**Background**

Hobby shops and flying clubs want a small aircraft that can be raced indoors through video goggles. The buyer is a brand that supplies them and also keeps spares for their repairs. The product is a ducted micro quadcopter with digital video, sold without pack, radio or goggles.

**Goals**

- 80 mm class, measured between diagonally opposite rotors.
- 4.5 minutes of flight on a two-cell 550 mAh pack, 7.4 V.
- Full thrust of at least 2.5 times the flying weight with that pack.
- A level view ahead when the craft leans forward by 20 to 30 degrees.
- No blade may touch a flat wall that the craft flies into.
- It survives a 2 m fall onto a hard floor with its pack.
- Owners change propellers and camera with small hand tools and no solder.

**Constraints**

- 12,000 a year.
- Outline within 120 x 120 mm with the battery plug at rest; height within 70 mm, antenna included.
- At most 45 g without the pack.
- The pack is 18 x 12 mm in section, weighs up to 32 g and has an XT30 plug.
- The video unit is fixed by the goggles: a board 30 x 30 x 6 mm with mounting points on a 25.5 mm square, a camera 13.44 x 12.36 x 16.5 mm on a 50 mm lead, and a 5.8 GHz antenna 29 mm long with a 4.7 mm sleeve. Control is by 2.4 GHz radio.
- Use is indoors, and outdoors in calm, dry weather.
- The maker assembles and tests in house, with printers and a small machine shop. Its suppliers cover circuit boards, sheet metal, turned parts, composites, plastics, rubber, wire, castings and cable sets.

## Design

**1. What the brief asks of each rotor**

I budget 38.5 g for the craft. With the 32 g pack it flies at 70.5 g, or 0.69 N. Hovering takes 0.17 N a rotor. I design for 0.5 N each, so 2.0 N in all, or 2.9 times the weight. At full thrust the pack pulls on its holder with 0.032 × 2.0 / 0.0705 = 0.9 N; I use 1 N. A 2 m fall brings 0.0705 × 9.81 × 2 = 1.4 J. These flight loads are small, so the fall governs the structure.

**2. Rotor size: the boards set the limit**

On an 80 mm diagonal each rotor axis is 40 mm from the centre. The video board stands just above the blades, and I keep the discs clear of it in plan. A control board, 29 mm square with small ears at its corners, lies under it at the height of the guard rings.

- A 50.8 mm propeller leaves 40 − 15 − 25.4 = −0.4 mm. It runs under the video board, and its ring, 27.25 mm in outer radius with a 1 mm gap and a 0.85 mm wall, would cut 1.75 mm into the control board.
- A 40 mm propeller fits, but ideal hover power rises as 1/diameter, so it needs 12% more than a 45 mm one.
- 45 mm leaves 2.5 mm, and I choose it.

This holds only with both boards turned 45 degrees, so that their edges face the rotors. Set square, a board's rounded corner would reach 20.4 mm along the diagonal. That is 19.6 mm from the rotor's axis and inside the 22.5 mm disc.

**3. Motors and direct drive**

At 0.5 N a 45 mm disc needs 5.7 W ideally (T^1.5 / √(2ρA)). A 1102 outrunner of 10,000 rpm per volt gives 0.95 mN m per ampere, so 2.9 mN m at 3 A. At an estimated 48,000 rpm that is 14.6 W at the shaft, and the propeller may be as poor as 39% efficient. Peak torque is 4.7 mN m at 5 A. The motor brings its own two ball bearings, and there is no gearing. Diagonal pairs turn the same way, so torques cancel in hover.

**4. One moulding for ducts, motor seats and board posts**

A carbon plate with separate guards is the alternative. The guards would still need struts, and the narrow gap at the blade tips would depend on their joints. I mould it all in one piece of polypropylene (PP), which bends in a crash.

- Rings: 47 mm bore, 0.85 mm wall, 7.4 mm tall. A rolled lip 50.4 mm across gives the air a rounded inlet and stiffens the edge.
- Struts: four to a ring, 2.2 mm wide and 1.9 mm deep. Each carries 0.125 N over 18.6 mm. Even as a plain cantilever that gives 2.3 N mm / 0.8 mm³, about 3 MPa.
- Posts: four, 18 mm from the centre, each tied to two rings by a web and to a bridge by a brace.

A straight-pull mould suits 12,000 a year. It asks for 0.8 degrees of draft and no undercuts.

**5. Propellers that grip a plain shaft**

The propeller is polycarbonate (PC), pressed on the 1.5 mm shaft. A round bore fails. PC bears about 14 MPa for good, which allows 14 / 2,300 × 1.5 = 0.009 mm of press, while a moulded bore varies by ±0.035 mm. So the bore is 1.6 mm, with three half-round ribs whose crests lie on 1.43 mm. The ribs crush, and the hub stays lightly stressed. Peak torque asks for 4.7 / 0.75 = 6.3 N at the shaft's surface. I estimate that the grip holds 10 mN m after creep, still to be tested.

The blades are 1.05 mm thick over most of their span, because our moulder's least wall in PC is 1.0 mm. Thinner blades would fly longer.

**6. Boards that float**

The flight controller is one FR4 board with processor, gyro, receiver and four motor drives. It sits under the video board. Its harness socket is 2.9 mm tall and clears the shield above it by 1.5 mm. At 48,000 rpm the motors shake at 800 Hz, so both boards hang in silicone dampers stacked on the posts. The canopy's screws pass through the upper dampers and thread 4.4 mm into the posts.

**7. Camera and antenna within 70 mm**

The camera looks up by 25 degrees, the middle of the range asked for. An upright video antenna would reach 45.1 + 28.8 = 73.9 mm. Leaned back to 37 degrees above level, its tip stands at 63 mm.

One canopy of thermoplastic polyurethane (TPU) holds both by stretch: its bores are 0.25 mm under the lens barrel and the antenna's sleeve. Its collar stands 0.6 mm ahead of the barrel's rim, so a flat surface meets it before the lens. The mould needs one slide, for the face.

**8. The pack hangs in a stretching cradle**

A bay moulded with the frame would be stiff, and a broken one would cost the whole frame. A separate TPU cradle has two loops 17 mm wide that stretch round the 18 mm pack. Ribs under its cross bars press the pack down. The craft lands on the loops.

**9. Wiring**

- Motor wires are soldered into the flight controller. A plug small enough bears 1 A, and the motors take 5 A.
- Four motors and the video unit (0.8 A) peak at 21 A. The XT30 plug is rated at 15 A, and 30 A peak.
- The plug rests on the ground at the rear, inside the outline.
- The receiver's antenna is a copper wire with 31.5 mm above its board. A quarter wave at 2.44 GHz is 30.7 mm.
- A six-way harness joins the two boards.

**Making**

- Frame: PP, injection moulded.
- Propellers, two of each hand: PC, injection moulded, gated on top of the hub.
- Canopy and cradle: TPU, injection moulded.
- Dampers, four of each kind: silicone, compression moulded.
- Flight controller: FR4, etched and machine placed.
- Receiver antenna: enamelled copper wire, cut and bent.
- Bought: motors, video unit, camera, video antenna, plugs, leads and screws.

**Assembly and service**

1. Screw each motor to its seat with three M1.4 x 3 screws. They enter the motor by 1.6 mm of its 1.8 mm foot.
2. Solder the battery lead and receiver antenna to the flight controller, plug in the harness and push the dampers into the board's corners. Feed the battery plug down through the frame and lower the board onto the posts. It passes the ring lips by 0.3 mm.
3. Solder in the motor wires, then screw the cradle on from below.
4. Fit the video board on its dampers and plug in the harness's other end.
5. Press the camera into the canopy, and pass the antenna's plug and lead through their socket. Hold the canopy beside the stack and snap on the camera and antenna plugs.
6. Drive the four stack screws to half a turn past contact, so that the dampers stay soft. Push the antenna home.
7. Test the motors, then press on the propellers.

To change a camera, draw out the antenna's sleeve, take out four screws and unsnap two plugs.

**Check against the brief**

- 80 mm class: met, 80 mm between diagonal axes.
- Outline: met, 107 x 107 mm of 120 x 120 mm.
- Height: met, 63 of 70 mm.
- Mass: met by addition, 38.5 of 45 g; to be weighed.
- Thrust of 2.5 times the weight: 2.9 by design; to be tested with these blades.
- 4.5 minutes: to be tested. Using 80% of the pack's 4.1 Wh allows 43 W, of which video takes 6 W. Ideal hover power is 4.7 W, so the drive must reach 13% overall. The thick blades eat into this, and must be thinned if the time falls short, by a moulder who can go below 1.0 mm.
- View: met, 25 degrees, so within 5 of level at leans of 20 to 30.
- Wall contact: shown only while the ring keeps its shape. The lip stands 2.7 mm outside the blade tips, and about 2 mm remains at a 30 degree lean. How far a fast hit bends the ring is to be worked out and tested; if that uses up the gap, the ring must be stiffened.
- 2 m fall: not shown. How the frame and cradle take up the 1.4 J is to be worked out, then tested.
- Pack and plug: met for 18 x 12 mm. Lower packs are held less firmly.
- Video unit: met as drawn. Its board hangs on the 25.5 mm square, and the 50 mm lead reaches its socket.
- Indoor and calm, dry outdoor use: needs no sealing. The 6 W video unit's heat under the canopy is to be tested.
- Propellers and camera without solder: met for the camera. Propellers need a small lever, and their pull-off force is to be tested.

Weak spots still open:

- The blade tips run level with the rings' flared mouths, where the gap is wider than in the bore. The leading edges stand up to about 2 mm above the rings, so the guard is open from above. The motors must drop by that much, as higher rings would meet the harness.
- A new motor or frame needs soldering; the buyer must be asked if that suits.
- The stack screws have no hard stop and rely on the assembler; each needs a spacer sleeve.
- There is no fuse; the plug isolates the craft but won't break a short circuit. The battery lead must get a fuse that bears the 21 A peak.

design.py (build123d, millimetres) builds the pieces and their assembly, and ends with product, the parts list, where each made piece names the folder of its shop programs. Part 1 of 2:

FILE: design.py
"""Two-cell 80 mm ducted micro quadcopter with digital video. The nose points to -y."""
import functools
from math import cos, radians, sin, sqrt, tan, tau

from build123d import *


# Layout
WHEELBASE = 80
ARM = WHEELBASE / 2 / sqrt(2)  # a rotor's x and y
PATTERN = 25.5  # whoop board pattern, turned by BOARD_TURN
BOARD_TURN = 45
POST_AT = PATTERN / sqrt(2)
DRAFT, SHUT_OFF = 0.8, 3  # SHUT_OFF: the lean of edges along which a mould's parts close on each other

# Frame
RING_BOTTOM, RING_TOP = 17.6, 25
RING_BORE_R, RING_WALL = 23.5, 0.85
LIP_R, LIP_T = 25.2, 1.2
LIP_MID = RING_TOP - LIP_T / 2
SEAT_TOP, SEAT_T, SEAT_R, SEAT_BLEND = 13.2, 1.4, 4.9, 2.5
SEAT_HOLE_D = 3.6  # clears the shaft's clip
STRUT_W, STRUT_LAND, STRUT_KEEL, STRUT_DEPTH = 2.2, 0.7, 0.8, 1.9
STRUT_START, STRUT_CURVE = 4.7, 41.5  # level out to this radius, then an arc up to the ring
RIB_W, RIB_R = 2.8, 24.5  # swelling of the wall over each strut
BRIDGE_IN, BRIDGE_OUT, BRIDGE_HOLE_AT, BRIDGE_HOLE_D = 28.8, 32.8, 30.8, 2
BRIDGE_SKIRT, BRIDGE_BULGE_R, BRIDGE_BLEND = 2.8, 2.4, 1
BRACE_W, BRACE_DEPTH = 1.5, 1.5
WEB_T, WEB_AT, WEB_BOTTOM, WEB_FLAT = 1, 17, 16.6, 4.4  # ties a post to its two rings
POST_BOTTOM, POST_D = 15.2, 3.6  # the front and rear posts end higher, level with their webs
POST_TOP, POST_PIN_D = 27, 2.8  # the pin passes the lower damper and locates the upper one
COLLAR_TOP, COLLAR_R, COLLAR_T = 18.9, 3.1, 1.2
PILOT_D, PILOT_LEAD_IN, PILOT_TOP_DEPTH, PILOT_BOTTOM_DEPTH = 1.1, 0.3, 5.1, 4.2  # for 1.4 thread-forming screws

# Motor 1102, heights from its mounting face
MOTOR_PCD, MOTOR_THREAD, MOTOR_PITCH, MOTOR_CLEAR_D = 6.6, 1.4, 0.3, 1.6
MOTOR_D, MOTOR_H, SHAFT_D = 13.5, 14, 1.5
FOOT_T, TUBE_D, TUBE_H = 1.8, 4.6, 6.2
LEAD_TAB_W, LEAD_TAB_R = 3.4, 8  # carries the wires out under the bell
STATOR_D, STATOR_Z, STATOR_T, SLOTS, TOOTH_W = 11, 4, 2, 9, 1
COIL_IN, COIL_OUT, COIL_BUILD = 3.1, 4.9, 0.6
BEARING_D, BEARING_T, BEARING_Z = 4, 1.2, (0.8, 5)  # 681X
SKIRT_Z, SKIRT_H, SKIRT_T = 3.9, 2.5, 0.65  # the steel ring behind the magnets
POLES, AIR_GAP, MAGNET_H = 12, 0.15, 2.2
BELL_TOP, BELL_HUB_R, RIM_TOP, RIM_W = 9.4, 2.2, 6.9, 0.9
SPOKE, SPOKE_W = [(1.2, 1.2), (2.9, 1.9), (7, 1.2)], 0.5  # root, kink and end of one spoke of a pair, in plan
SPOKE_ROOT_Z, SPOKE_KINK_Z, SPOKE_END_Z = 8.9, 8.6, 7.7  # its top; the end stands on the rim
BELL_ANGLES = (60, 5, 118, 52)  # of a pair of spokes, rotors 1 to 4
CLIP_Z, CLIP_T, CLIP_GROOVE_D = 0.3, 0.3, 1.1

# Propeller
HUB_D, HUB_H = 3.8, 5
HUB_BORE, HUB_RIBS = 1.6, 3  # half-round crush ribs run along the whole bore and grip the shaft
HUB_PRESS, HUB_BAND = 0.07, 0.035  # their crests lie on a circle this much under the shaft; it and the bore are gauged to the band either way
HUB_CREST_D = SHAFT_D - HUB_PRESS
NOSE_L, TAIL_L, TAIL_R = 0.8, 1.5, 0.15  # elliptical leading edge; bevelled trailing edge and its radius
EDGE_SHARE = 0.3  # of a short chord, the most that either edge takes
# station, leading edge across and up, trailing edge across and up, thickness
BLADE = [(1.0, 1.3, 4.1, -1.0, 1.6, 1.2), (2.4, 2.3, 4.3, -1.6, 1.4, 1.15), (4.7, 3.7, 4.5, -2.8, 1.0, 1.1),
         (7.5, 4.6, 4.4, -3.3, 1.1, 1.05), (11, 5, 4.2, -2.8, 1.4, 1.05), (14.5, 5, 3.9, -2, 1.7, 1.05),
         (18, 4.7, 3.5, -1, 2, 1.05), (20.3, 4.3, 3.2, -0.4, 2.1, 1.05), (21.6, 3.7, 3, -0.1, 2.2, 1.05), (22.4, 2.2, 2.6, 0.2, 2.2, 0.7)]
CAMBER = 0.04
# name: side in x, side in y, hand (1 anticlockwise from above), blade angle
ROTORS = {"rotor 1": (-1, 1, 1, 39), "rotor 2": (-1, -1, -1, 138), "rotor 3": (1, 1, -1, 141), "rotor 4": (1, -1, 1, 65)}

# Board stack; places on a board are in its own turned axes
DAMPER_D = 4.5
FC_FLANGE_D, FC_FLANGE_T = 5.5, 0.9  # the lower damper is wider on both faces of its board
SPIGOT_D, SPIGOT_H = 3, 0.5  # cone under each canopy foot, centred in the upper damper
FC_Z, FC_T, FC_SIDE, FC_HOLE_D, FC_EAR_R, FC_NOTCH = 20.4, 1, 29, 3.8, 2.9, 2.7
DAMPER_SPLIT = 26
VIDEO_Z, VIDEO_T, VIDEO_SIDE, VIDEO_HOLE_D, VIDEO_NOTCH = 27.6, 0.8, 30, 3, 1.8
VIDEO_TOP = VIDEO_Z + VIDEO_T
MOTOR_PADS = [(-6.3, 13, 180), (-13, 6.3, 270), (13, -6.3, 90), (6.3, -13, 0)]  # middle and turn of each row of three, rotors 1 to 4
MOTOR_PAD_PITCH, MOTOR_PAD_HOLE, PHASE_WIRE_D = 1.6, 0.8, 0.6  # the phase wires are soldered into plated holes
USB_AT = (0, 0)  # four-way SH socket underneath
SH_PITCH, SH_H, SH_DEPTH, SH_PLUG_PROUD = 1, 2.9, 4.2, 1.2  # JST SH
FC_HARNESS_MOUTH = -11.2
BATTERY_PADS, BATTERY_HOLE_D = [(4.2, 12), (0.4, 12)], 1.8  # plus, minus
AERIAL_AT, AERIAL_HOLE_D, AERIAL_D, AERIAL_BEND_R = (-13.3, -8.8), 0.6, 0.4, 1.5
AERIAL_CORNERS = [(-7, -15.2, 28.8), (-8.9, -11, 34.8), (-9.6, -2, 47.4)]
VIDEO_HARNESS_AT, VIDEO_USB_AT, VIDEO_ANTENNA_AT, VIDEO_CAMERA_AT = (13.8, -5.6), (15.4, 5), (0.8, 12.3), (0.5, -12.8)
USB_C_W, USB_C_L = 8.9, 7.2
CAMERA_SOCKET_H, CAMERA_PLUG_T = 0.7, 0.4

# Camera and canopy; depths are behind the lens, and heights over its axis
CAMERA_TILT, LENS_Y, LENS_Z = 25, -9.2, 45.3
CAMERA_W, CAMERA_H, CAMERA_L = 13.44, 12.36, 16.5
LENS_D, LENS_SET_BACK, CAMERA_BODY, CAMERA_CORNER_R = 8.4, 0.2, (7.5, 14), 1.5
FOOT_Z, LEG_T, FOOT_R, SCREW_CLEAR_D = 31.4, 1.2, 2.3, 1.5
FOOT_TOP = FOOT_Z + LEG_T
LEG_REACH = POST_AT + FOOT_R
GRIP = 0.25  # the canopy's bores are this much under the lens barrel and the antenna
HOOD_WALL, HOOD_SKIRT = 1.1, -13
# depth, half width, then the height at each share of that width in HOOD_ACROSS
HOOD_ACROSS = (0, 0.28, 0.55, 0.78, 0.93, 1)
HOOD = [(1.6, 7.5, (7.7, 7.4, 7.1, 6.6, 5.5, 3.6)), (3.6, 7.9, (8.5, 8.2, 8.1, 7.6, 6.5, 4.6)), (6, 8.3, (9.4, 9.3, 9.2, 8.7, 7.7, 5.7)),
        (9, 8.5, (10.7, 10.6, 10.4, 9.7, 8.5, 6.3)), (12, 8.6, (11.9, 11.7, 11.0, 9.8, 8.2, 5.8)), (15, 8.7, (12.0, 11.7, 10.7, 9.0, 7.0, 4.2)),
        (18, 8.8, (10.8, 10.5, 9.5, 7.6, 5.2, 2.2)), (21, 8.9, (8.7, 8.5, 7.7, 5.9, 3.3, 0.2))]
BROW = [(0, 0), (0.4, 0.12), (0.75, 0.33), (1, 0.62), (1.1, 0.95)]  # ahead of the first row, and inside it
COLLAR_FRONT, FACE_BACK, COLLAR_OUTER_R, COLLAR_ROUND = -0.4, 3.2, 5.4, 0.6
CHIN, FRONT_LEG_HALF, FRONT_LEG_BACK = (-5, -9), 3.3, 1  # between those two heights the face thins into the front leg
LENS_MOUTH_R, LENS_MOUTH_DEPTH, LENS_LIP_BACK = 4.6, 0.5, 1.1  # under the lens the collar grips only by a lip, so that the slide draws out level
# The face is an X: a notch at its waist and the opening under its lower arm, on the +x side of its back
ARM_BEVEL = 4
WAIST_NOTCH = [(5.5, 1.3), (7.2, 3.3), (8.4, 6), (9, 6), (9, -2.6), (7.2, -2.3), (5.5, 0.6)]
UNDER_ARM = [(9, -4.4), (5.8, -4.9), (5.2, -6.4), (2.8, -9.6), (0, -9.6)]
FORK_FRONT, FORK_REAR, CHEEK_BOTTOM, SIDE_LEG_X, SIDE_LEG_R = -3.2, 5.1, 35.5, 8.3, 5.5
BACK_TOP, BACK_FOOT = (11.3, 47.2), (15.1, FOOT_TOP)  # y, z on the rear leg's outer face
REAR_WINDOW = [(12, 5), (7.8, 5), (6.5, 8), (5.8, 12), (3.9, 15.2), (2.1, 18.6), (2.1, 22), (12, 22)]  # in plan, between a cheek and the rear leg
ROOF_VENT, ROOF_SLOT = (3.1, 4), (4.9, -0.2, 3.2, 1.7)  # y, d; x, y, length, width
# A flute runs from the brow into each roof slot, and the two pinch the ridge between them: y, x, half width, floor
FLUTE = [(-7.4, 4, 1.7, 50.7), (-5.8, 3.8, 2, 50.5), (-4, 3.4, 2.5, 50.2), (-2.2, 4, 2.1, 50), (-0.3, 4.9, 1.5, 50)]
FLUTE_H = 1.4
# Two ribs on each cheek pinch the camera; the rear one has a stop over it, and a nib that snaps in behind it
GRIP_RIB_AT, GRIP_RIB_W, GRIP_RIB_FOOT, TOP_STOP_X, NIB = (0.6, 3.2), 1, 37.5, 4.6, 0.25
ANTENNA_RISE, ANTENNA_ROOT = 37, (8.7, 45.1)
ANTENNA_D, ANTENNA_L, ANTENNA_NECK_D, ANTENNA_NECK_L, ANTENNA_TIP_D, ANTENNA_TIP_L = 4.7, 15.2, 2.9, 5, 0.8, 8.6
# The antenna's socket hangs inside the hood: a saddle over the sleeve's end, one under it further back, and a wall that stops it
SOCKET_D, SOCKET_BELOW = 6.4, 0.7
SOCKET_FRONT, SOCKET_STOP, SADDLES_MEET = 6, 7.3, 9.7

# Battery cradle
BAY_W, BAY_FLOOR, BAY_TOP = 17, 1, 13  # stretches round a two-cell 550 mAh pack, 18 x 12 in section
LOOP_IN, LOOP_OUT, LOOP_T, LOOP_PAD_T, LOOP_PAD_Z = 8.3, 11.5, 0.9, 2.2, 6.5
WING_TIP, WING_TIP_HALF, WING_RAIL = 20, 1.7, 2.4
SIDE_RAIL = 2.2  # beside the window
SADDLE_R, SADDLE_H = 2.5, 0.9  # hugs each side post
STRAP_AT, STRAP_W = 6, 2.4
BAR_IN, BAR_CORNER, BAR_OUT, BAR_NOSE_HALF = 12.5, 13.8, 16, 3.2  # cross bar beyond each loop
TONGUE_ROOT_HALF, TONGUE_R = 5.5, 2.3  # from each bar to the front or rear post, stepped up so that its screw clears the pack
PACK_RIB_H, PACK_RIB_W = 0.9, 5  # ramped rib under each bar; it presses a narrower pack down onto the loops

# Screws and battery plug
SCREW_D, SCREW_HEAD_D, SCREW_HEAD_H = 1.4, 2.5, 0.8
STACK_SCREW_L, CRADLE_SCREW_L, MOTOR_SCREW_L = 10, 5, 3
WASHER_HEAD_D, WASHER_HEAD_T = 3.4, 0.3  # of the cradle screws
XT30_W, XT30_T, XT30_L, XT30_PINS, XT30_SLEEVE_L = 10.2, 5.2, 11, 5, 6
XT30_WALL, XT30_MOUTH_DEPTH, XT30_CORNER_R, XT30_CHAMFER = 0.5, 6.5, 0.4, 1  # the minus side is chamfered, as the key
XT30_GROOVE_W, XT30_GROOVE_DEPTH = 1.5, 0.55  # along each narrow side
XT30_RIM_L, XT30_WAIST_L, XT30_WAIST_DEPTH, XT30_RIB_W = 0.8, 2.4, 0.5, 0.35  # the grip
XT30_AT, XT30_TURN, XT30_ROLL = (-6.7, 39.4), -30, 40  # its leads hold it on one edge

CAMERA_FACE = Plane((0, LENS_Y, LENS_Z), x_dir=(1, 0, 0), z_dir=(0, -cos(radians(CAMERA_TILT)), sin(radians(CAMERA_TILT))))
ANTENNA_SEAT = Plane((0, *ANTENNA_ROOT), x_dir=(1, 0, 0), z_dir=(0, cos(radians(ANTENNA_RISE)), sin(radians(ANTENNA_RISE))))
BOARD_HOLES = [(sx * PATTERN / 2, sy * PATTERN / 2) for sx in (1, -1) for sy in (1, -1)]
POSTS = [(POST_AT, 0), (0, POST_AT), (-POST_AT, 0), (0, -POST_AT)]
UP = (Align.CENTER, Align.CENTER, Align.MIN)
DOWN = (Align.CENTER, Align.CENTER, Align.MAX)


def both_sides(half):
    """A closed outline from its half at +x."""
    return [*half, *((-x, y) for x, y in reversed(half) if x)]


def outline(points, mode=Mode.ADD):
    """A polygon where its points are, facing up whichever way they run."""
    turning = sum(a[0] * b[1] - b[0] * a[1] for a, b in zip(points, [*points[1:], points[0]]))
    return Polygon(*(points if turning > 0 else points[::-1]), align=None, mode=mode)


def round_corners(sketch, corners, radius):
    fillet([sketch.vertices().sort_by_distance((*corner, 0))[0] for corner in corners], radius)


def strut_top(r):
    return SEAT_TOP + STRUT_CURVE - sqrt(STRUT_CURVE ** 2 - (r - STRUT_START) ** 2)


def ring_lean(z):
    return (z - RING_BOTTOM) * tan(radians(DRAFT))


def duct_place(sx, sy):
    """A duct and its motor, with the gap between two motor feet toward the duct at the other end of the craft."""
    return Location((sx * ARM, sy * ARM, 0), (0, 0, 90 * sy))


def duct():
    """One guard ring with its four struts and motor seat."""
    wall_r = RING_BORE_R + RING_WALL
    with BuildPart() as strut:
        with BuildSketch(Plane.YZ.offset(STRUT_START)):
            outline(both_sides([(STRUT_W / 2 - 0.3, SEAT_TOP), (STRUT_W / 2, SEAT_TOP - 0.2), (STRUT_W / 2, SEAT_TOP - STRUT_LAND), (STRUT_KEEL / 2, SEAT_TOP - STRUT_DEPTH)]))
        revolve(axis=Axis((STRUT_START, 0, SEAT_TOP + STRUT_CURVE), (0, -1, 0)), revolution_arc=32)
        Cylinder(wall_r - 0.1, RING_TOP, align=UP, mode=Mode.INTERSECT)
    with BuildPart() as rib:
        with BuildSketch(Plane.XZ):
            outline([(wall_r - 0.3, RING_BOTTOM), (RIB_R, RING_BOTTOM), (RIB_R + ring_lean(LIP_MID), LIP_MID), (wall_r - 0.3, LIP_MID)])
        extrude(amount=RIB_W / 2, both=True)
    with BuildPart() as part:
        with BuildSketch(Plane.XZ):
            with BuildLine():
                lip_under = RING_TOP - LIP_T
                Polyline((LIP_R - LIP_T / 2, lip_under), (wall_r + ring_lean(lip_under), lip_under), (wall_r, RING_BOTTOM),
                         (RING_BORE_R, RING_BOTTOM), (RING_BORE_R + ring_lean(lip_under), lip_under))
                Spline((RING_BORE_R + ring_lean(lip_under), lip_under), (LIP_R - LIP_T / 2, RING_TOP), tangents=((0.1, 1), (1, 0)))
                ThreePointArc((LIP_R - LIP_T / 2, RING_TOP), (LIP_R, LIP_MID), (LIP_R - LIP_T / 2, lip_under))
            make_face()
        revolve(axis=Axis.Z)
        with BuildSketch(Plane.XY.offset(SEAT_TOP)) as seat:  # blends into its struts
            Circle(SEAT_R)
            with PolarLocations(SEAT_R, 4):
                Rectangle(2 * SEAT_BLEND, 1.2)
            fillet([v for v in seat.vertices() if abs(Vector(v).length - SEAT_R) < 1e-6], SEAT_BLEND)
        extrude(amount=-SEAT_T)
        with PolarLocations(0, 4):
            add(strut.part)
            add(rib.part)
        with BuildSketch(Plane.XY.offset(SEAT_TOP)):
            Circle(SEAT_HOLE_D / 2)
            with PolarLocations(MOTOR_PCD / 2, 3):
                Circle(MOTOR_CLEAR_D / 2)
        extrude(amount=-SEAT_T, mode=Mode.SUBTRACT)
    return part.part


def lip_x(y):
    """Half the gap between two neighbouring lips."""
    return ARM - sqrt(LIP_R ** 2 - (y - ARM) ** 2)


def link(post_bottom):
    """The bridge, brace, web and board post between two rings, lying toward +y."""
    neighbours = [(ARM, ARM), (-ARM, ARM)]
    with BuildPart() as bridge:
        with BuildSketch(Plane.XY.offset(RING_TOP)) as deck:
            with Locations((0, (BRIDGE_IN + BRIDGE_OUT) / 2)):
                Rectangle(12, BRIDGE_OUT - BRIDGE_IN)
            with Locations((0, BRIDGE_HOLE_AT)):
                Circle(BRIDGE_BULGE_R)
            with Locations(*neighbours):
                Circle(LIP_R - 0.15)
            round_corners(deck, [(side * lip_x(y), y) for side in (1, -1) for y in (BRIDGE_IN, BRIDGE_OUT)], BRIDGE_BLEND)
            with Locations((0, BRIDGE_HOLE_AT)):
                Rectangle(12, BRIDGE_OUT - BRIDGE_IN + 1.6 * BRIDGE_BLEND, mode=Mode.INTERSECT)
            with Locations(*neighbours):
                Circle(LIP_R - LIP_T / 2 - 0.1, mode=Mode.SUBTRACT)
        extrude(amount=-LIP_T)
        with BuildSketch(Plane.XY.offset(RING_TOP - LIP_T)):
            with Locations((0, BRIDGE_OUT - RING_WALL / 2)):
                Rectangle(12, RING_WALL)
            with Locations((0, BRIDGE_HOLE_AT)):
                Circle(BRIDGE_BULGE_R)
                Circle(BRIDGE_BULGE_R - RING_WALL, mode=Mode.SUBTRACT)
            with Locations((0, BRIDGE_OUT - RING_WALL)):
                Rectangle(12, 2, align=(Align.CENTER, Align.MIN), mode=Mode.INTERSECT)
            with Locations(*neighbours):
                Circle(RING_BORE_R + RING_WALL - 0.2, mode=Mode.SUBTRACT)
        extrude(amount=LIP_T - BRIDGE_SKIRT)
    with BuildPart() as web:
        with BuildSketch(Plane.XZ.offset(-WEB_AT)):
            outline(both_sides([(8, WEB_BOTTOM + 1), (8, LIP_MID), (lip_x(WEB_AT - WEB_T / 2) + 0.1, LIP_MID), (WEB_FLAT, COLLAR_TOP)]) + [(-WEB_FLAT, WEB_BOTTOM), (WEB_FLAT, WEB_BOTTOM)])
        extrude(amount=WEB_T, both=True)
        with BuildSketch(Plane.YZ):
            thin = WEB_T / 2 - (LIP_MID - WEB_BOTTOM) * tan(radians(DRAFT))
            outline([(WEB_AT - thin, WEB_BOTTOM), (WEB_AT + thin, WEB_BOTTOM), (WEB_AT + WEB_T / 2, LIP_MID), (WEB_AT - WEB_T / 2, LIP_MID)])
        extrude(amount=10, both=True, mode=Mode.INTERSECT)
        with Locations(*neighbours):
            Cylinder(RING_BORE_R + RING_WALL - 0.2, RING_TOP, align=UP, mode=Mode.SUBTRACT)
    with BuildPart() as part:
        with BuildSketch(Plane.XZ.offset(-POST_AT)):
            under = COLLAR_TOP - COLLAR_T
            outline([(0, post_bottom), (POST_D / 2, post_bottom), (POST_D / 2 + 0.1, under), (COLLAR_R, under), (COLLAR_R, COLLAR_TOP),
                     (POST_PIN_D / 2 + 0.5, COLLAR_TOP), (POST_PIN_D / 2 + 0.05, COLLAR_TOP + 0.45), (POST_PIN_D / 2 - 0.03, POST_TOP - 0.3), (POST_PIN_D / 2 - 0.3, POST_TOP), (0, POST_TOP)])
        revolve(axis=Axis((0, POST_AT, 0), (0, 0, 1)))
        with BuildSketch(Plane.YZ):
            low, high = POST_AT + COLLAR_R - 0.4, BRIDGE_IN
            outline([(low, COLLAR_TOP), (high, RING_TOP - 0.3), (high + 0.5, RING_TOP - 0.3), (high + 0.5, RING_TOP - LIP_T - 0.4), (low + 0.5, COLLAR_TOP - BRACE_DEPTH), (low, COLLAR_TOP - BRACE_DEPTH)])
        extrude(amount=BRACE_W / 2, both=True)
        add(web.part)
        add(bridge.part)
        with Locations((0, BRIDGE_HOLE_AT, RING_TOP)):
            Cylinder(BRIDGE_HOLE_D / 2, LIP_T, align=DOWN, mode=Mode.SUBTRACT)
        with Locations((0, POST_AT, POST_TOP)):
            Cone(PILOT_D / 2 - 0.04, PILOT_D / 2 + 0.02, PILOT_TOP_DEPTH, align=DOWN, mode=Mode.SUBTRACT)
            Cone(PILOT_D / 2, SCREW_D / 2, PILOT_LEAD_IN, align=DOWN, mode=Mode.SUBTRACT)
        with Locations((0, POST_AT, post_bottom)):
            Cone(PILOT_D / 2 + 0.02, PILOT_D / 2 - 0.02, PILOT_BOTTOM_DEPTH, align=UP, mode=Mode.SUBTRACT)
            Cone(SCREW_D / 2, PILOT_D / 2, PILOT_LEAD_IN, align=UP, mode=Mode.SUBTRACT)
    return part.part


@functools.cache
def make_frame():
    one_duct, end_link, side_link = duct(), link(WEB_BOTTOM), link(POST_BOTTOM)
    with BuildPart() as frame:
        with Locations(*(duct_place(sx, sy) for sx, sy, _, _ in ROTORS.values())):
            add(one_duct)
        with PolarLocations(0, 2):
            add(end_link)
        with PolarLocations(0, 2, 90):
            add(side_link)
    return frame.part


def blade_chord(row, hand=1):
    x, lead_y, lead_z, trail_y, trail_z, _ = row
    return Vector(x, hand * lead_y, lead_z), Vector(x, hand * trail_y, trail_z)


def blade_section(row):
    """A cambered section of even thickness, with an elliptical nose and a tail that is bevelled from both faces."""
    lead, trail = blade_chord(row)
    along, chord, half = (trail - lead).normalized(), (trail - lead).length, row[-1] / 2
    up, nose, tail = along.cross(Vector(1, 0, 0)), min(NOSE_L, EDGE_SHARE * chord), min(TAIL_L, EDGE_SHARE * chord)

    def at(run, rise):
        return lead + along * run + up * (4 * CAMBER * run * (1 - run / chord) + rise)

    def heading(run):
        return (along + up * 4 * CAMBER * (1 - 2 * run / chord)).normalized()

    front, knee, end = nose, chord - tail, chord - TAIL_R
    edges = [Edge.make_spline([at(front, -half), lead, at(front, half)], [-heading(front), up, heading(front)]),
             Edge.make_three_point_arc(at(end, TAIL_R), trail, at(end, -TAIL_R))]
    for side in (1, -1):
        edges += [Edge.make_three_point_arc(*(at(run, side * half) for run in (front, (front + knee) / 2, knee))),
                  Edge.make_bezier(at(knee, side * half), at(knee, side * half) + heading(knee) * tail * 0.3, at(end, side * TAIL_R))]
    return Face(Wire(edges))


@functools.cache
def make_propeller_ccw():
    sections = [blade_section(row) for row in BLADE]
    with BuildPart() as blade:
        loft(sections)
    with BuildPart() as propeller:
        Cylinder(HUB_D / 2, HUB_H, align=UP, rotation=(0, 0, 90))
        chamfer(propeller.edges().filter_by(GeomType.CIRCLE), 0.15)
        with PolarLocations(0, 2):
            add(blade.part)
        with BuildSketch():
            Circle(HUB_BORE / 2)
            with PolarLocations(HUB_BORE / 2, HUB_RIBS):
                Circle((HUB_BORE - HUB_CREST_D) / 2, mode=Mode.SUBTRACT)
        extrude(amount=HUB_H, mode=Mode.SUBTRACT)
        Cone(HUB_CREST_D / 2 + 0.3, HUB_CREST_D / 2, 0.3, align=UP, mode=Mode.SUBTRACT)  # lead-in
    return propeller.part


def make_propeller_cw():
    other_hand = make_propeller_ccw()
    with BuildPart() as propeller:
        add(other_hand)
        mirror(about=Plane.XZ, mode=Mode.REPLACE)
    return propeller.part


def hood_section(depth, half, heights, inset):
    """An arch parallel to the face: the crown from shoulder to shoulder, on two cheeks that spread by the draft."""
    lean, plane = tan(radians(DRAFT)), CAMERA_FACE.offset(-depth)
    crown = [Vector(p) for p in both_sides([(share * (half - inset), v - inset * (1.15 - 0.8 * share ** 3)) for share, v in zip(HOOD_ACROSS, heights)][::-1])]
    skirt = half - inset + (crown[0].Y - HOOD_SKIRT) * lean
    arch = Edge.make_spline(crown, [Vector(-lean, way) * 2 for way in (1, -1)], parameters=list(range(len(crown))), scale=False)
    cheeks = Wire.make_polygon([crown[-1], (-skirt, HOOD_SKIRT), (skirt, HOOD_SKIRT), crown[0]], close=False)
    return plane * Face(Wire([arch, *cheeks.edges()]))


def hood_body(wall=0):
    """The hood's skin from the brow to the nape, or the room inside a wall of it."""
    sections = [hood_section(*row, wall) for row in HOOD]
    with BuildPart() as body:
        loft(sections)
    return body.part


def brow():
    """The hood's front, rolled over into the face."""
    depth, half, heights = HOOD[0]
    sections = [hood_section(depth - ahead, half, heights, inset) for ahead, inset in BROW]
    with BuildPart() as body:
        loft(sections)
    return body.part


def flutes(wall=0):
    """The two scoops in the roof, or the swelling that they make in its ceiling."""
    with BuildPart() as scoops:
        for y, x, half, floor in FLUTE:
            with BuildSketch(Plane.XZ.offset(-y)):
                with Locations((x, floor + FLUTE_H)):
                    Ellipse(half + wall, FLUTE_H + wall)
        loft()
        mirror(about=Plane.YZ)
    return scoops.part


def on_face(height, depth):
    """The y and z of a place that deep behind the lens and that high over its axis."""
    place = CAMERA_FACE.from_local_coords((0, height, -depth))
    return place.Y, place.Z


def face_y(z, depth):
    return LENS_Y + (z - LENS_Z) * tan(radians(CAMERA_TILT)) + depth / cos(radians(CAMERA_TILT))


def back_y(z, depth=0):
    """The outer face of the canopy's rear leg, or a plane that deep under it."""
    slope = (BACK_FOOT[0] - BACK_TOP[0]) / (BACK_TOP[1] - BACK_FOOT[1])
    return BACK_TOP[0] + (BACK_TOP[1] - z) * slope - depth * sqrt(1 + slope ** 2)


def tent(inside):
    """The side view of the canopy's two sloping legs with their feet, or of the room under them and behind the face."""
    foot, top = FOOT_Z if inside else FOOT_TOP, LENS_Z + 15
    front, back = (FRONT_LEG_BACK, LEG_T) if inside else (COLLAR_FRONT, 0)
    face = [on_face(CHIN[1], front), on_face(CHIN[0], FACE_BACK), (face_y(top, FACE_BACK), top)] if inside else [(face_y(top, front), top)]
    bends = [(face_y(foot, front), foot), (back_y(foot, back), foot)]
    with BuildSketch(Plane.YZ) as side:
        outline([(-LEG_REACH - 1, FOOT_Z - 1), (-LEG_REACH - 1, foot), bends[0], *face, (back_y(top, back), top), bends[1], (LEG_REACH + 1, foot), (LEG_REACH + 1, FOOT_Z - 1)])
        round_corners(side, bends, 1.5)
    return side.sketch


def side_leg_profile(wall=0):
    """What lies under the top of the two side legs, or under a wall of them: level at the feet, then curving up to the cheeks."""
    x, z = SIDE_LEG_X - wall, FOOT_TOP - wall
    with BuildSketch(Plane.XZ) as front:
        outline(both_sides([(x, FOOT_TOP + SIDE_LEG_R + 0.2), (x, z), (LEG_REACH + 1, z), (LEG_REACH + 1, FOOT_Z - 1)]))
        round_corners(front, [(x, z), (-x, z)], SIDE_LEG_R + wall)
    return front.sketch


def rear_windows():
    with BuildPart() as windows:
        with BuildSketch(Plane.XY.offset(FOOT_Z)) as plan:
            outline(REAR_WINDOW)
            round_corners(plan, REAR_WINDOW[1:2], 2)
            round_corners(plan, REAR_WINDOW[2:5], 6)
        extrude(amount=22, taper=-SHUT_OFF)
        mirror(about=Plane.YZ)
    return windows.part


def across_socket(y, lean):
    """An upright plane that faces the tail, and leans forward by that angle."""
    return Plane((0, y, ANTENNA_ROOT[1]), z_dir=(0, 1, tan(radians(lean))))


def sleeve_room(way):
    """The room for the antenna's sleeve: behind where the saddles meet it is open upward (way 1), and ahead of there downward (way -1)."""
    r = (ANTENNA_D - GRIP) / 2
    with BuildPart() as trough:
        with BuildSketch(ANTENNA_SEAT.offset(-SOCKET_D / 2)):
            Circle(r)
            outline(both_sides([(r, 0), (r + 0.3, -way * SOCKET_D)]))
        extrude(amount=2 * SOCKET_D)
        split(bisect_by=across_socket(SADDLES_MEET, SHUT_OFF), keep=Keep.TOP if way > 0 else Keep.BOTTOM)
        if way < 0:
            split(bisect_by=across_socket(SOCKET_STOP, -DRAFT))
    return trough.part


def hood_fittings():
    """What hangs inside the hood: the block of the antenna's socket, and the ribs that hold the camera."""
    with BuildPart() as socket:
        with BuildSketch(ANTENNA_SEAT.offset(-SOCKET_BELOW)):
            Circle(SOCKET_D / 2)
            outline(both_sides([(SOCKET_D / 2, 0), (SOCKET_D / 2 + 0.3, -2 * SOCKET_D)]))
        extrude(amount=1.5 * SOCKET_D)
        split(bisect_by=across_socket(SOCKET_FRONT, SHUT_OFF))
    with BuildPart() as stop:
        with Locations((TOP_STOP_X, GRIP_RIB_AT[1], CHEEK_BOTTOM)):
            Box(SIDE_LEG_X - TOP_STOP_X, GRIP_RIB_W, 20, align=(Align.MIN, Align.CENTER, Align.MIN))
        split(bisect_by=Plane(CAMERA_FACE.from_local_coords((0, CAMERA_H / 2)), z_dir=CAMERA_FACE.y_dir))
    with BuildPart() as nib:
        with BuildSketch(Plane.XZ.offset(-GRIP_RIB_AT[1])):
            outline([(SIDE_LEG_X, CHEEK_BOTTOM - 0.5), (CAMERA_W / 2 - NIB, GRIP_RIB_FOOT), (CAMERA_W / 2 - NIB, LENS_Z), (SIDE_LEG_X, LENS_Z)])
        extrude(amount=GRIP_RIB_W / 2, both=True)
        split(bisect_by=CAMERA_FACE.offset(-CAMERA_BODY[1]), keep=Keep.BOTTOM)
    with BuildPart() as fittings:
        for y in GRIP_RIB_AT:
            with BuildSketch(Plane.XZ.offset(-y)):
                outline([(SIDE_LEG_X, CHEEK_BOTTOM - 0.5), (CAMERA_W / 2, GRIP_RIB_FOOT), (CAMERA_W / 2 - GRIP, LENS_Z + 10), (SIDE_LEG_X, LENS_Z + 10)])
            extrude(amount=GRIP_RIB_W / 2, both=True)
        add(stop.part)
        add(nib.part)
        mirror(about=Plane.YZ)
        add(socket.part)
    return fittings.part


@functools.cache
def canopy_room():
    """All that lies inside the hood and under the legs and the cheeks."""
    inside, swellings, fittings, side, under_legs = hood_body(HOOD_WALL), flutes(HOOD_WALL - 0.2), hood_fittings(), tent(True), side_leg_profile(LEG_T)
    under_sleeve = sleeve_room(-1)
    with BuildPart() as under_cheeks:
        with BuildSketch(Plane.YZ):
            jaw = on_face(UNDER_ARM[0][1], FACE_BACK)
            outline([(-LEG_REACH, FOOT_Z - 1), (-LEG_REACH, jaw[1]), jaw, (FORK_FRONT, CHEEK_BOTTOM), (FORK_FRONT, FOOT_Z - 1)])
        extrude(amount=12, both=True)
        with BuildSketch(Plane.XZ):
            outline(both_sides([(SIDE_LEG_X + 1.3, FOOT_Z - 1), (SIDE_LEG_X, LENS_Z)]))
        extrude(amount=LEG_REACH, both=True, mode=Mode.INTERSECT)
    with BuildPart() as room:
        add(inside)
        add(swellings, mode=Mode.SUBTRACT)
        extrude(under_legs, amount=LEG_REACH + 1, both=True)
        add(under_cheeks.part)
        with Locations((0, BACK_FOOT[0], FOOT_Z)):
            Box(12, 10, 11, align=UP)  # under the rear leg
        extrude(side, amount=LEG_REACH + 1, both=True, mode=Mode.INTERSECT)
        add(fittings, mode=Mode.SUBTRACT)
        add(under_sleeve)
        with BuildSketch(Plane.YZ):  # behind the lip under the lens
            lip, top = on_face(-(LENS_D - GRIP) / 2, LENS_LIP_BACK), on_face(1, FACE_BACK)
            outline([lip, top, (top[0], CHEEK_BOTTOM), (lip[0] - 0.1, CHEEK_BOTTOM)])
        extrude(amount=LENS_D / 2, both=True)
    return room.part


def canopy_hood():
    """The solid hood with its X-shaped face, its fluted roof and the rear leg."""
    skin, front, scoops, side = hood_body(), brow(), flutes(), tent(False)
    with BuildPart() as notches:
        with BuildSketch(CAMERA_FACE.offset(-FACE_BACK)) as waist:
            outline(WAIST_NOTCH)
            round_corners(waist, WAIST_NOTCH[1:2], 3)
            round_corners(waist, WAIST_NOTCH[-2:-1], 1)
        extrude(amount=FACE_BACK + 0.5, dir=(0, -1, 0), taper=-ARM_BEVEL)
        with BuildSketch(CAMERA_FACE.offset(-FACE_BACK)) as jaw:
            outline([*UNDER_ARM, (0, HOOD_SKIRT - 1), (UNDER_ARM[0][0], HOOD_SKIRT - 1)])
            round_corners(jaw, UNDER_ARM[1:3], 1.2)
        extrude(amount=FACE_BACK, taper=-ARM_BEVEL)
        mirror(about=Plane.YZ)
    with BuildPart() as hood:
        add(skin)
        add(front)
        add(scoops, mode=Mode.SUBTRACT)
        add(notches.part, mode=Mode.SUBTRACT)
        with Locations((0, BACK_FOOT[0], FOOT_Z)):
            Box(12, 2 * (POST_AT + 0.6 - BACK_FOOT[0]), 11, align=UP)  # rear leg
        extrude(side, amount=12, both=True, mode=Mode.INTERSECT)
    return hood.part


def lens_collar():
    """The ring round the lens stands proud of the face, and runs down into the front leg and its foot."""
    side = tent(False)
    with BuildPart() as foot:
        with BuildSketch(Plane.XY.offset(FOOT_Z)):
            bend = face_y(FOOT_TOP, COLLAR_FRONT)
            outline(both_sides([(FOOT_R, bend + 0.7), (FRONT_LEG_HALF - 0.4, bend), (FOOT_R - 0.1, -POST_AT - 0.6)]))
        extrude(amount=3)
        extrude(side, amount=12, both=True, mode=Mode.INTERSECT)
    with BuildPart() as collar:
        with BuildSketch(CAMERA_FACE.offset(-COLLAR_FRONT)):
            with BuildLine():
                ring, neck = (COLLAR_OUTER_R * cos(radians(20)), -COLLAR_OUTER_R * sin(radians(20))), (FRONT_LEG_HALF, CHIN[1])
                ThreePointArc(ring, (0, COLLAR_OUTER_R), (-ring[0], ring[1]))
                for way in (1, -1):
                    Spline((way * ring[0], ring[1]), (way * neck[0], neck[1]), (way * (FRONT_LEG_HALF - 0.2), -17), tangents=((-way * sin(radians(20)), -cos(radians(20))), (0, -1)))
                Line((FRONT_LEG_HALF - 0.2, -17), (0.2 - FRONT_LEG_HALF, -17))
            make_face()
        extrude(amount=COLLAR_FRONT - FACE_BACK)
        fillet(collar.faces().sort_by(Axis(CAMERA_FACE.origin, CAMERA_FACE.z_dir))[-1].edges().sort_by(Axis.Z)[1:], COLLAR_ROUND)
        split(bisect_by=Plane.XY.offset(FOOT_Z))
        add(foot.part)
    return collar.part


@functools.cache
def make_canopy():
    hood, collar, room, windows, leg_top, over_sleeve = canopy_hood(), lens_collar(), canopy_room(), rear_windows(), side_leg_profile(), sleeve_room(1)
    with BuildPart() as side_legs:
        extrude(leg_top, amount=6, both=True)
        with BuildSketch(Plane.XY.offset(FOOT_Z)) as fork:
            root = SIDE_LEG_X + 0.6
            outline([(6, FORK_FRONT), (root + 0.8, FORK_FRONT), (13, -2.3), (POST_AT, 0.1 - FOOT_R), (POST_AT, FOOT_R - 0.1), (13, 2.9), (root, FORK_REAR), (6, FORK_REAR)])
            window = [(root + 0.5, -1.3), (15.6, -0.6), (15.6, 0.6), (root + 0.5, 1)]
            outline(window, Mode.SUBTRACT)
            round_corners(fork, window, 0.5)
            mirror(about=Plane.YZ)
        extrude(amount=10, mode=Mode.INTERSECT)
    with BuildPart() as canopy:
        add(hood)
        add(collar)
        add(side_legs.part)
        split(bisect_by=Plane.XY.offset(FOOT_Z))
        add(windows, mode=Mode.SUBTRACT)
        add(room, mode=Mode.SUBTRACT)
        with Locations(*((x, y, FOOT_Z) for x, y in POSTS)):
            Cylinder(FOOT_R, LEG_T, align=UP)
            Cone(SPIGOT_D / 2 - SPIGOT_H, SPIGOT_D / 2, SPIGOT_H, align=DOWN)
            Cylinder(SCREW_CLEAR_D / 2, 2 * LEG_T, mode=Mode.SUBTRACT)
        with Locations(CAMERA_FACE.offset(-COLLAR_FRONT)):
            Cylinder((LENS_D - GRIP) / 2, FACE_BACK - COLLAR_FRONT, align=DOWN, mode=Mode.SUBTRACT)  # grips the lens barrel
            Cone((LENS_D - GRIP) / 2, LENS_MOUTH_R, LENS_MOUTH_DEPTH - COLLAR_FRONT, align=DOWN, mode=Mode.SUBTRACT)
        add(over_sleeve, mode=Mode.SUBTRACT)
        with BuildSketch(Plane.XY.offset(BACK_TOP[1] + 6)):
            with Locations((0, ROOF_VENT[0])):
                Circle(ROOF_VENT[1] / 2)
            with Locations((ROOF_SLOT[0], ROOF_SLOT[1]), (-ROOF_SLOT[0], ROOF_SLOT[1])):
                RectangleRounded(*ROOF_SLOT[2:], 0.3)
        extrude(amount=-5, mode=Mode.SUBTRACT)
    return canopy.part


def bay_x(z):
    """Half the width of the battery bay, which opens upward by the draft."""
    return BAY_W / 2 + (z - BAY_TOP / 2) * tan(radians(DRAFT))


def loop_side():
    """A loop seen from the side; it widens upward."""
    lean = BAY_TOP * tan(radians(SHUT_OFF))
    with BuildSketch(Plane.YZ) as side:
        outline([(LOOP_IN, 0), (LOOP_OUT, 0), (LOOP_OUT + lean, BAY_TOP), (LOOP_IN - lean, BAY_TOP)])
    return side.sketch


@functools.cache
def make_battery_cradle():
    edges = loop_side()
    rail_x = bay_x(BAY_TOP) + LOOP_PAD_T
    with BuildPart() as loop:
        with BuildSketch(Plane.XZ) as front:
            outline(both_sides([(bay_x(BAY_FLOOR), BAY_FLOOR), (bay_x(BAY_TOP), BAY_TOP), (rail_x, BAY_TOP), (bay_x(LOOP_PAD_Z) + LOOP_PAD_T, LOOP_PAD_Z),
                                (bay_x(LOOP_PAD_Z) + LOOP_T, LOOP_PAD_Z - 0.6), (bay_x(0) + LOOP_T, 0)]))
            round_corners(front, [(side * (bay_x(0) + LOOP_T), 0) for side in (1, -1)], 0.9)
            round_corners(front, [(side * bay_x(BAY_FLOOR), BAY_FLOOR) for side in (1, -1)], 0.4)
        extrude(amount=LOOP_OUT + 1, both=True)
        extrude(edges, amount=WING_TIP, both=True, mode=Mode.INTERSECT)
    with BuildPart() as end:
        with BuildSketch(Plane.XY.offset(POST_BOTTOM)):  # tongue
            outline(both_sides([(TONGUE_ROOT_HALF, BAR_IN), (TONGUE_ROOT_HALF, BAR_OUT - 1), (TONGUE_R - 0.6, POST_AT + TONGUE_R - 0.8)]))
            with Locations((0, POST_AT)):
                Circle(TONGUE_R)
                Circle(SCREW_CLEAR_D / 2, mode=Mode.SUBTRACT)
        extrude(amount=WEB_BOTTOM - POST_BOTTOM)
        with BuildSketch(Plane.YZ):  # pack rib
            middle = (BAR_IN + BAR_OUT) / 2
            outline([(BAR_IN, BAY_TOP), (middle - 0.2, BAY_TOP - PACK_RIB_H), (middle + 0.2, BAY_TOP - PACK_RIB_H), (BAR_OUT, BAY_TOP)])
        extrude(amount=PACK_RIB_W / 2, both=True)
    with BuildPart() as saddle:
        with Locations((POST_AT, 0, POST_BOTTOM)):
            Cylinder(SADDLE_R, SADDLE_H, align=UP)
            Cone(POST_D / 2 + 0.05, POST_D / 2 + 0.2, SADDLE_H, align=UP, mode=Mode.SUBTRACT)
        split(bisect_by=Plane.YZ.offset(POST_AT + 0.6), keep=Keep.BOTTOM)
    with BuildPart() as cradle:
        with BuildSketch(Plane.XY.offset(BAY_TOP)) as plan:
            edge, inner = WING_TIP + WING_TIP_HALF, WING_TIP + WING_TIP_HALF - WING_RAIL * sqrt(2)
            half = [(0, BAR_OUT), (BAR_NOSE_HALF, BAR_OUT), (rail_x, BAR_CORNER), (rail_x, edge - rail_x), (WING_TIP, WING_TIP_HALF)]
            outline(half + [(x, -y) for x, y in reversed(half)])
            sill = POST_AT - SADDLE_R - 0.2
            jamb = bay_x(BAY_TOP) + SIDE_RAIL
            window = [(jamb, inner - jamb), (sill, inner - sill), (sill, sill - inner), (jamb, jamb - inner)]
            outline(window, Mode.SUBTRACT)
            round_corners(plan, window, 0.6)
            with Locations((POST_AT, 0)):
                Circle(SCREW_CLEAR_D / 2, mode=Mode.SUBTRACT)
            mirror(about=Plane.YZ)
            Rectangle(2 * bay_x(BAY_TOP), 2 * BAR_IN, mode=Mode.SUBTRACT)
            with Locations((0, STRAP_AT), (0, -STRAP_AT)):
                Rectangle(BAY_W + 1, STRAP_W)
        extrude(amount=POST_BOTTOM - BAY_TOP)
        with PolarLocations(0, 2):
            add(loop.part)
            add(end.part)
            add(saddle.part)
    return cradle.part


def damper(outside, bore):
    """A silicone grommet whose groove takes a board's corner: its outside from foot to top, then its bore back down."""
    with BuildPart() as part:
        with BuildSketch(Plane.XZ) as section:
            outline(outside + bore)
            round_corners(section, [outside[0], outside[-1]], 0.3)
        revolve(axis=Axis.Z)
    return part.part


def groove(r, waist_d, z, height):
    return [(r, z), (waist_d / 2, z), (waist_d / 2, z + height), (r, z + height)]


def make_lower_damper():
    r, flange, pin, height, board = DAMPER_D / 2, FC_FLANGE_D / 2, POST_PIN_D / 2, DAMPER_SPLIT - COLLAR_TOP, FC_Z - COLLAR_TOP
    shoulder = board + FC_T + FC_FLANGE_T
    return damper([(flange, 0), *groove(flange, FC_HOLE_D, board, FC_T), (flange, shoulder), (r, shoulder + flange - r), (r, height)],
                  [(pin, height), (pin, 0.4), (pin + 0.4, 0)])


def make_upper_damper():
    """It sits on the post's tip, and the canopy's spigot sits in its funnel."""
    r, pin, bore, height, seat = DAMPER_D / 2, POST_PIN_D / 2, SCREW_CLEAR_D / 2, FOOT_Z - DAMPER_SPLIT, POST_TOP - DAMPER_SPLIT
    return damper([(r, 0), *groove(r, VIDEO_HOLE_D, VIDEO_Z - DAMPER_SPLIT, VIDEO_T), (r, height)],
                  [(SPIGOT_D / 2, height), (bore, height - SPIGOT_D / 2 + bore), (bore, seat), (pin - 0.3, seat), (pin, seat - 0.3), (pin, 0.3), (pin + 0.3, 0)])


def motor_pads(row):
    x, y, turn = row
    return [(x + k * MOTOR_PAD_PITCH * cos(radians(turn)), y + k * MOTOR_PAD_PITCH * sin(radians(turn))) for k in (-1, 0, 1)]


def flight_controller_outline():
    with BuildSketch() as plan:
        RectangleRounded(FC_SIDE, FC_SIDE, 3)
        with Locations(*BOARD_HOLES):
            Circle(FC_EAR_R)
        fillet([v for v in plan.vertices() if abs(max(abs(v.X), abs(v.Y)) - FC_SIDE / 2) < 1e-6], 1)
        with PolarLocations(POST_AT, 4, BOARD_TURN):
            Circle(FC_HOLE_D / 2, mode=Mode.SUBTRACT)
            Rectangle(2 * FC_EAR_R, FC_NOTCH, align=(Align.MIN, Align.CENTER), mode=Mode.SUBTRACT)
    return plan.sketch

def make_flight_controller():
    plan = flight_controller_outline()
    with BuildPart() as board:
        extrude(plan, amount=FC_T)
        with Locations(*(pad for row in MOTOR_PADS for pad in motor_pads(row))):
            Hole(MOTOR_PAD_HOLE / 2)
        with Locations(*BATTERY_PADS):
            Hole(BATTERY_HOLE_D / 2)
        with Locations(AERIAL_AT):
            Hole(AERIAL_HOLE_D / 2)
    return board.part


def on_board(x, y, z):
    """A place on a turned board, in the craft's axes."""
    return Vector(x, y, z).rotate(Axis.Z, BOARD_TURN)


def aerial_path():
    """Corners of the quarter-wave wire, from its end in the board."""
    root = on_board(*AERIAL_AT, FC_Z)
    return [Vector(), Vector(0, 0, FC_T + 1.2), *(Vector(corner) - root for corner in AERIAL_CORNERS)]


def make_receiver_antenna():
    with BuildPart() as wire:
        with BuildLine() as path:
            FilletPolyline(*aerial_path(), radius=AERIAL_BEND_R)
        with BuildSketch():
            Circle(AERIAL_D / 2)
        sweep(path=path.wire())
    return wire.part


# The motor, as bought

def tube(outer_d, inner_d, height, z=0):
    with BuildPart() as part:
        with BuildSketch(Plane.XY.offset(z)):
            Circle(outer_d / 2)
            Circle(inner_d / 2, mode=Mode.SUBTRACT)
        extrude(amount=height)
    return part.part


def make_motor_base():
    with BuildPart() as base:
        with BuildSketch():
            Circle(3)
            with PolarLocations(MOTOR_PCD / 2 - 0.6, 3):
                SlotCenterToCenter(1.2, 2.6)
        extrude(amount=FOOT_T)
        with Locations((0, 0, FOOT_T)):
            Box(LEAD_TAB_R, LEAD_TAB_W, FOOT_T / 2, align=(Align.MAX, Align.CENTER, Align.MAX))
        Cylinder(TUBE_D / 2 + 0.25, STATOR_Z, align=UP)
        Cylinder(TUBE_D / 2, TUBE_H, align=UP)
        Hole(BEARING_D / 2 - 0.35)
        Cylinder(BEARING_D / 2, BEARING_Z[0] + BEARING_T, align=UP, mode=Mode.SUBTRACT)
        with Locations((0, 0, BEARING_Z[1])):
            Cylinder(BEARING_D / 2, BEARING_T, align=UP, mode=Mode.SUBTRACT)
        with PolarLocations(MOTOR_PCD / 2, 3):
            Cylinder(MOTOR_THREAD / 2, FOOT_T, align=UP, mode=Mode.SUBTRACT)
    return base.part


def make_stator_stack():
    with BuildPart() as stack:
        with BuildSketch(Plane.XY.offset(STATOR_Z)):
            Circle(COIL_IN - 0.1)
            with PolarLocations(STATOR_D / 4, SLOTS):
                Rectangle(STATOR_D / 2, TOOTH_W)
            with PolarLocations(COIL_OUT + 0.5, SLOTS):
                Rectangle(1, 2.9)
            Circle(STATOR_D / 2, mode=Mode.INTERSECT)
            Circle(TUBE_D / 2, mode=Mode.SUBTRACT)
        extrude(amount=STATOR_T)
    return stack.part


def make_winding():
    """Nine coils, joined by the wires that cross from tooth to tooth."""
    layers = 5
    pitch, mid = (COIL_OUT - COIL_IN) / layers, STATOR_Z + STATOR_T / 2
    with BuildPart() as coil:
        for k in range(layers):
            r = COIL_IN + k * pitch
            with BuildSketch(Plane.YZ.offset(r)):
                with Locations((0, mid)):
                    RectangleRounded(2 * r * tan(radians(180 / SLOTS)) - 0.25, STATOR_T + 2 * COIL_BUILD - 0.25 * (k % 2), 0.8)
                    Rectangle(TOOTH_W, STATOR_T, mode=Mode.SUBTRACT)
            extrude(amount=pitch)
    crossovers = tube(2 * COIL_IN + 0.6, 2 * COIL_IN - 0.4, 0.4, STATOR_Z - COIL_BUILD - 0.2)
    with BuildPart() as winding:
        add(crossovers)
        with PolarLocations(0, SLOTS):
            add(coil.part)
    return winding.part


def make_bearing_outer_ring():
    with BuildPart() as ring:
        with BuildSketch():
            Circle(BEARING_D / 2)
            Circle(BEARING_D / 2 - 0.35, mode=Mode.SUBTRACT)
        extrude(amount=BEARING_T)
        with Locations((0, 0, BEARING_T / 2)):
            with PolarLocations(1.4, 7):
                Sphere(0.32)
    return ring.part


def make_bearing_inner_ring():
    return tube(2.1, SHAFT_D, BEARING_T)


def make_flux_ring():
    return tube(MOTOR_D, MOTOR_D - 2 * SKIRT_T, SKIRT_H, SKIRT_Z)


def make_magnet():
    with BuildPart() as magnet:
        with BuildSketch(Plane.XZ):
            with Locations((STATOR_D / 2 + AIR_GAP, SKIRT_Z)):
                Rectangle((MOTOR_D - STATOR_D) / 2 - SKIRT_T - AIR_GAP, MAGNET_H, align=Align.MIN)
        revolve(axis=Axis.Z, revolution_arc=0.85 * 360 / POLES)
    return magnet.part


def make_bell_cap():
    """Three pairs of tall, kinked spokes fall from the hub and stand on the rim, out to its edge."""
    skirt_top, r, kink_r = SKIRT_Z + SKIRT_H, MOTOR_D / 2, Vector(SPOKE[1]).length
    with BuildPart() as cap:
        with BuildSketch(Plane.XZ):
            outline([(1, SPOKE_ROOT_Z), (BELL_HUB_R, SPOKE_ROOT_Z), (kink_r, SPOKE_KINK_Z), (r, SPOKE_END_Z), (r, RIM_TOP - 0.2), (r - RIM_W, RIM_TOP - 0.2), (r - 1.5, RIM_TOP), (1, RIM_TOP + 0.6)])
        revolve(axis=Axis.Z)
        with BuildSketch():
            with BuildSketch(mode=Mode.PRIVATE) as pair:
                outline([*((x, y - SPOKE_W / 2) for x, y in SPOKE), *((x, y + SPOKE_W / 2) for x, y in reversed(SPOKE))])
                mirror(about=Plane.XZ)
            with PolarLocations(0, 3):
                add(pair.sketch)
        extrude(amount=BELL_TOP, mode=Mode.INTERSECT)
        with BuildSketch(Plane.XZ):
            outline([(r - RIM_W, SKIRT_Z + MAGNET_H), (r - SKIRT_T, SKIRT_Z + MAGNET_H), (r - SKIRT_T, skirt_top), (r, skirt_top), (r, RIM_TOP - 0.2), (r - 0.2, RIM_TOP), (r - RIM_W, RIM_TOP)])
            outline([(0, TUBE_H), (1.05, TUBE_H), (1.05, RIM_TOP), (BELL_HUB_R, RIM_TOP + 0.5), (BELL_HUB_R, SPOKE_KINK_Z - 0.1), (HUB_D / 2 - 0.1, SPOKE_ROOT_Z + 0.1), (HUB_D / 2 - 0.1, BELL_TOP), (0, BELL_TOP)])
        revolve(axis=Axis.Z)
        Hole(SHAFT_D / 2)
    return cap.part


def make_motor_shaft():
    with BuildPart() as shaft:
        Cylinder(SHAFT_D / 2, MOTOR_H, align=UP)
        chamfer(shaft.edges().group_by(Axis.Z)[-1], 0.2)
        with BuildSketch(Plane.XY.offset(CLIP_Z)):
            Circle(SHAFT_D)
            Circle(CLIP_GROOVE_D / 2, mode=Mode.SUBTRACT)
        extrude(amount=CLIP_T, mode=Mode.SUBTRACT)
    return shaft.part


def make_shaft_washer():
    return tube(2.3, SHAFT_D, BEARING_Z[0] - CLIP_Z - CLIP_T, CLIP_Z + CLIP_T)


def make_shaft_clip():
    with BuildPart() as clip:
        with BuildSketch(Plane.XY.offset(CLIP_Z)):
            Circle(1.4)
            Circle(CLIP_GROOVE_D / 2, mode=Mode.SUBTRACT)
            Rectangle(2, 0.9, align=(Align.MIN, Align.CENTER), mode=Mode.SUBTRACT)
        extrude(amount=CLIP_T)
    return clip.part


# The video unit, as bought

def block(length, width, height, radius=0.2):
    with BuildPart() as part:
        with BuildSketch():
            RectangleRounded(length, width, radius)
        extrude(amount=height)
    return part.part


def make_video_board():
    with BuildPart() as board:
        with BuildSketch():
            RectangleRounded(VIDEO_SIDE, VIDEO_SIDE, 2)
            with PolarLocations(POST_AT, 4, BOARD_TURN):
                Circle(VIDEO_HOLE_D / 2, mode=Mode.SUBTRACT)
                Rectangle(4, VIDEO_NOTCH, align=(Align.MIN, Align.CENTER), mode=Mode.SUBTRACT)
            with Locations(VIDEO_USB_AT):
                Rectangle(USB_C_L, USB_C_W, align=(Align.MAX, Align.CENTER), mode=Mode.SUBTRACT)  # its socket is sunk in the board
        extrude(amount=VIDEO_T)
        with Locations((-9.4, -4.7, VIDEO_T)):
            Box(9.8, 10.4, 0.8, align=UP)  # memory
        with Locations((5, 11.4, VIDEO_T)):
            Box(2.5, 2.5, 1.2, align=UP)  # choke
        with Locations((4.5, 4, VIDEO_T)):
            Box(4, 4, 0.8, align=UP)  # power chip
        with Locations((-4.6, -10.8, VIDEO_T), (-5.6, -13.4, VIDEO_T), (7.6, -13.6, VIDEO_T)):
            with GridLocations(1, 1, 1, 2):
                Box(1.3, 0.6, 0.6, align=UP)  # chip parts along the edges
        with Locations((5.4, 13.9, VIDEO_T)):
            with GridLocations(0.8, 1, 5, 1):
                Box(0.5, 1, 0.5, align=UP)
        with Locations((-1.9, -13.9, 0), (4.8, -13.9, 0), (8.6, -13.9, 0)):
            Box(1.6, 1, 0.9, align=DOWN)
    return board.part


def make_radio_shield():
    corners = [(-11, 2.4), (0.5, 2.4), (0.5, 9.3), (-4, 9.3), (-4, 13.8), (-9.5, 13.8), (-9.5, 9.8), (-11, 9)]
    with BuildPart() as shield:
        with BuildSketch() as plan:
            outline(corners)
            round_corners(plan, corners, 0.8)
        extrude(amount=1.6)
        chamfer(shield.edges().group_by(Axis.Z)[-1], 0.3)
    return shield.part


def make_processor_shield():
    return block(16, 16, 1.8, 1)


def make_chip_capacitor_row():
    with BuildPart() as row:
        Box(8.6, 0.3, 0.1, align=UP)
        with GridLocations(1.3, 1, 7, 1):
            Box(1, 0.5, 0.5, align=UP)
    return row.part


def make_bind_button():
    with BuildPart() as button:
        Box(2.2, 3.6, 0.9, align=UP)
        Cylinder(0.7, 1.3, align=UP)
    return button.part


def make_crystal():
    return block(1.6, 2, 0.6)


def make_usb_c_socket():
    """USB Type-C receptacle, 8.34 x 2.56 inside; its mouth is at the origin."""
    with BuildPart() as socket:
        with BuildSketch(Plane.YZ):
            with Locations((0, 1.6)):
                RectangleRounded(USB_C_W, 3.2, 1.3)
        extrude(amount=-USB_C_L)
        with BuildSketch(Plane.YZ):
            with Locations((0, 1.6)):
                RectangleRounded(8.34, 2.56, 1.2)
                Rectangle(6.7, 0.7, mode=Mode.SUBTRACT)
        extrude(amount=-6.2, mode=Mode.SUBTRACT)
        with Locations((-3.6, 2, 3.2), (-3.6, -2, 3.2)):
            Box(2.6, 1, 0.8, mode=Mode.SUBTRACT)
    return socket.part


def make_camera_connector():
    with BuildPart() as connector:
        Box(10, 2.6, CAMERA_SOCKET_H, align=UP)
        with Locations((0, 0, CAMERA_SOCKET_H)):
            Box(8, 1.2, 0.5, align=DOWN, mode=Mode.SUBTRACT)
    return connector.part


def make_camera_plug():
    with BuildPart() as plug:
        with Locations((0, 0, CAMERA_SOCKET_H)):
            Box(8, 1.22, 0.5, align=DOWN)  # friction lock
            chamfer(plug.edges().group_by(Axis.Z)[0], 0.1)
            Box(9, 2, CAMERA_PLUG_T, align=UP)
    return plug.part


def make_antenna_socket():
    with BuildPart() as socket:  # U.FL
        Box(2.6, 2.6, 0.35, align=UP)
        Cylinder(1, 1.2, align=UP)
    return socket.part


def make_antenna_plug():
    with BuildPart() as plug:  # U.FL
        with Locations((0, 0, 0.35)):
            Cylinder(1.35, 1.7, align=UP)
        with Locations((0, -1.9, 1.5)):
            Box(1.5, 2.2, 1.1)
        Cylinder(1, 1.2, align=UP, mode=Mode.SUBTRACT)
    return plug.part


def make_camera():
    with BuildPart() as camera:
        with BuildSketch(Plane.XZ):
            r, front = LENS_D / 2, -LENS_SET_BACK
            outline([(0, front - 0.9), (1.7, front - 0.9), (1.7, front - 0.5), (2, front - 0.3), (2.9, front - 0.3), (3.1, front - 0.1), (3.6, front - 0.1), (3.7, front), (r - 0.2, front),
                     (r, front - 0.2), (r, -FACE_BACK), (r + 0.4, -FACE_BACK), (r + 0.4, -CAMERA_BODY[0]), (0, -CAMERA_BODY[0])])
        revolve(axis=Axis.Z)
        with BuildSketch(Plane.XY.offset(-CAMERA_BODY[0])):
            RectangleRounded(CAMERA_W, CAMERA_H, CAMERA_CORNER_R)
        extrude(amount=CAMERA_BODY[0] - CAMERA_BODY[1])
        with BuildSketch(Plane.XY.offset(-CAMERA_BODY[1])):  # connector cover
            with Locations((0, -1.5)):
                RectangleRounded(10, 6, 1)
        extrude(amount=CAMERA_BODY[1] - CAMERA_L - LENS_SET_BACK)
    return camera.part


def make_camera_lens():
    with BuildPart() as lens:
        with BuildSketch(Plane.XZ):
            with BuildLine():
                Polyline((0, 0.7), (0, 0), (1.7, 0), (1.7, 0.3))
                RadiusArc((1.7, 0.3), (0, 0.7), -3.8)
            make_face()
        revolve(axis=Axis.Z)
    return lens.part


def make_video_antenna():
    with BuildPart() as sleeve:
        with BuildSketch(Plane.XZ) as section:
            r, neck, end = ANTENNA_D / 2, ANTENNA_NECK_D / 2, ANTENNA_L + ANTENNA_NECK_L
            outline([(0, 0), (r, 0), (r, ANTENNA_L - 0.6), (neck, ANTENNA_L + 0.6), (neck, end), (0, end)])
            round_corners(section, [(r, ANTENNA_L - 0.6), (neck, ANTENNA_L + 0.6)], 1)
            round_corners(section, [(r, 0), (neck, end)], 0.3)
        revolve(axis=Axis.Z)
    return sleeve.part


def make_antenna_tip():
    with BuildPart() as tip:
        Cylinder(ANTENNA_TIP_D / 2, ANTENNA_TIP_L, align=UP)
    return tip.part
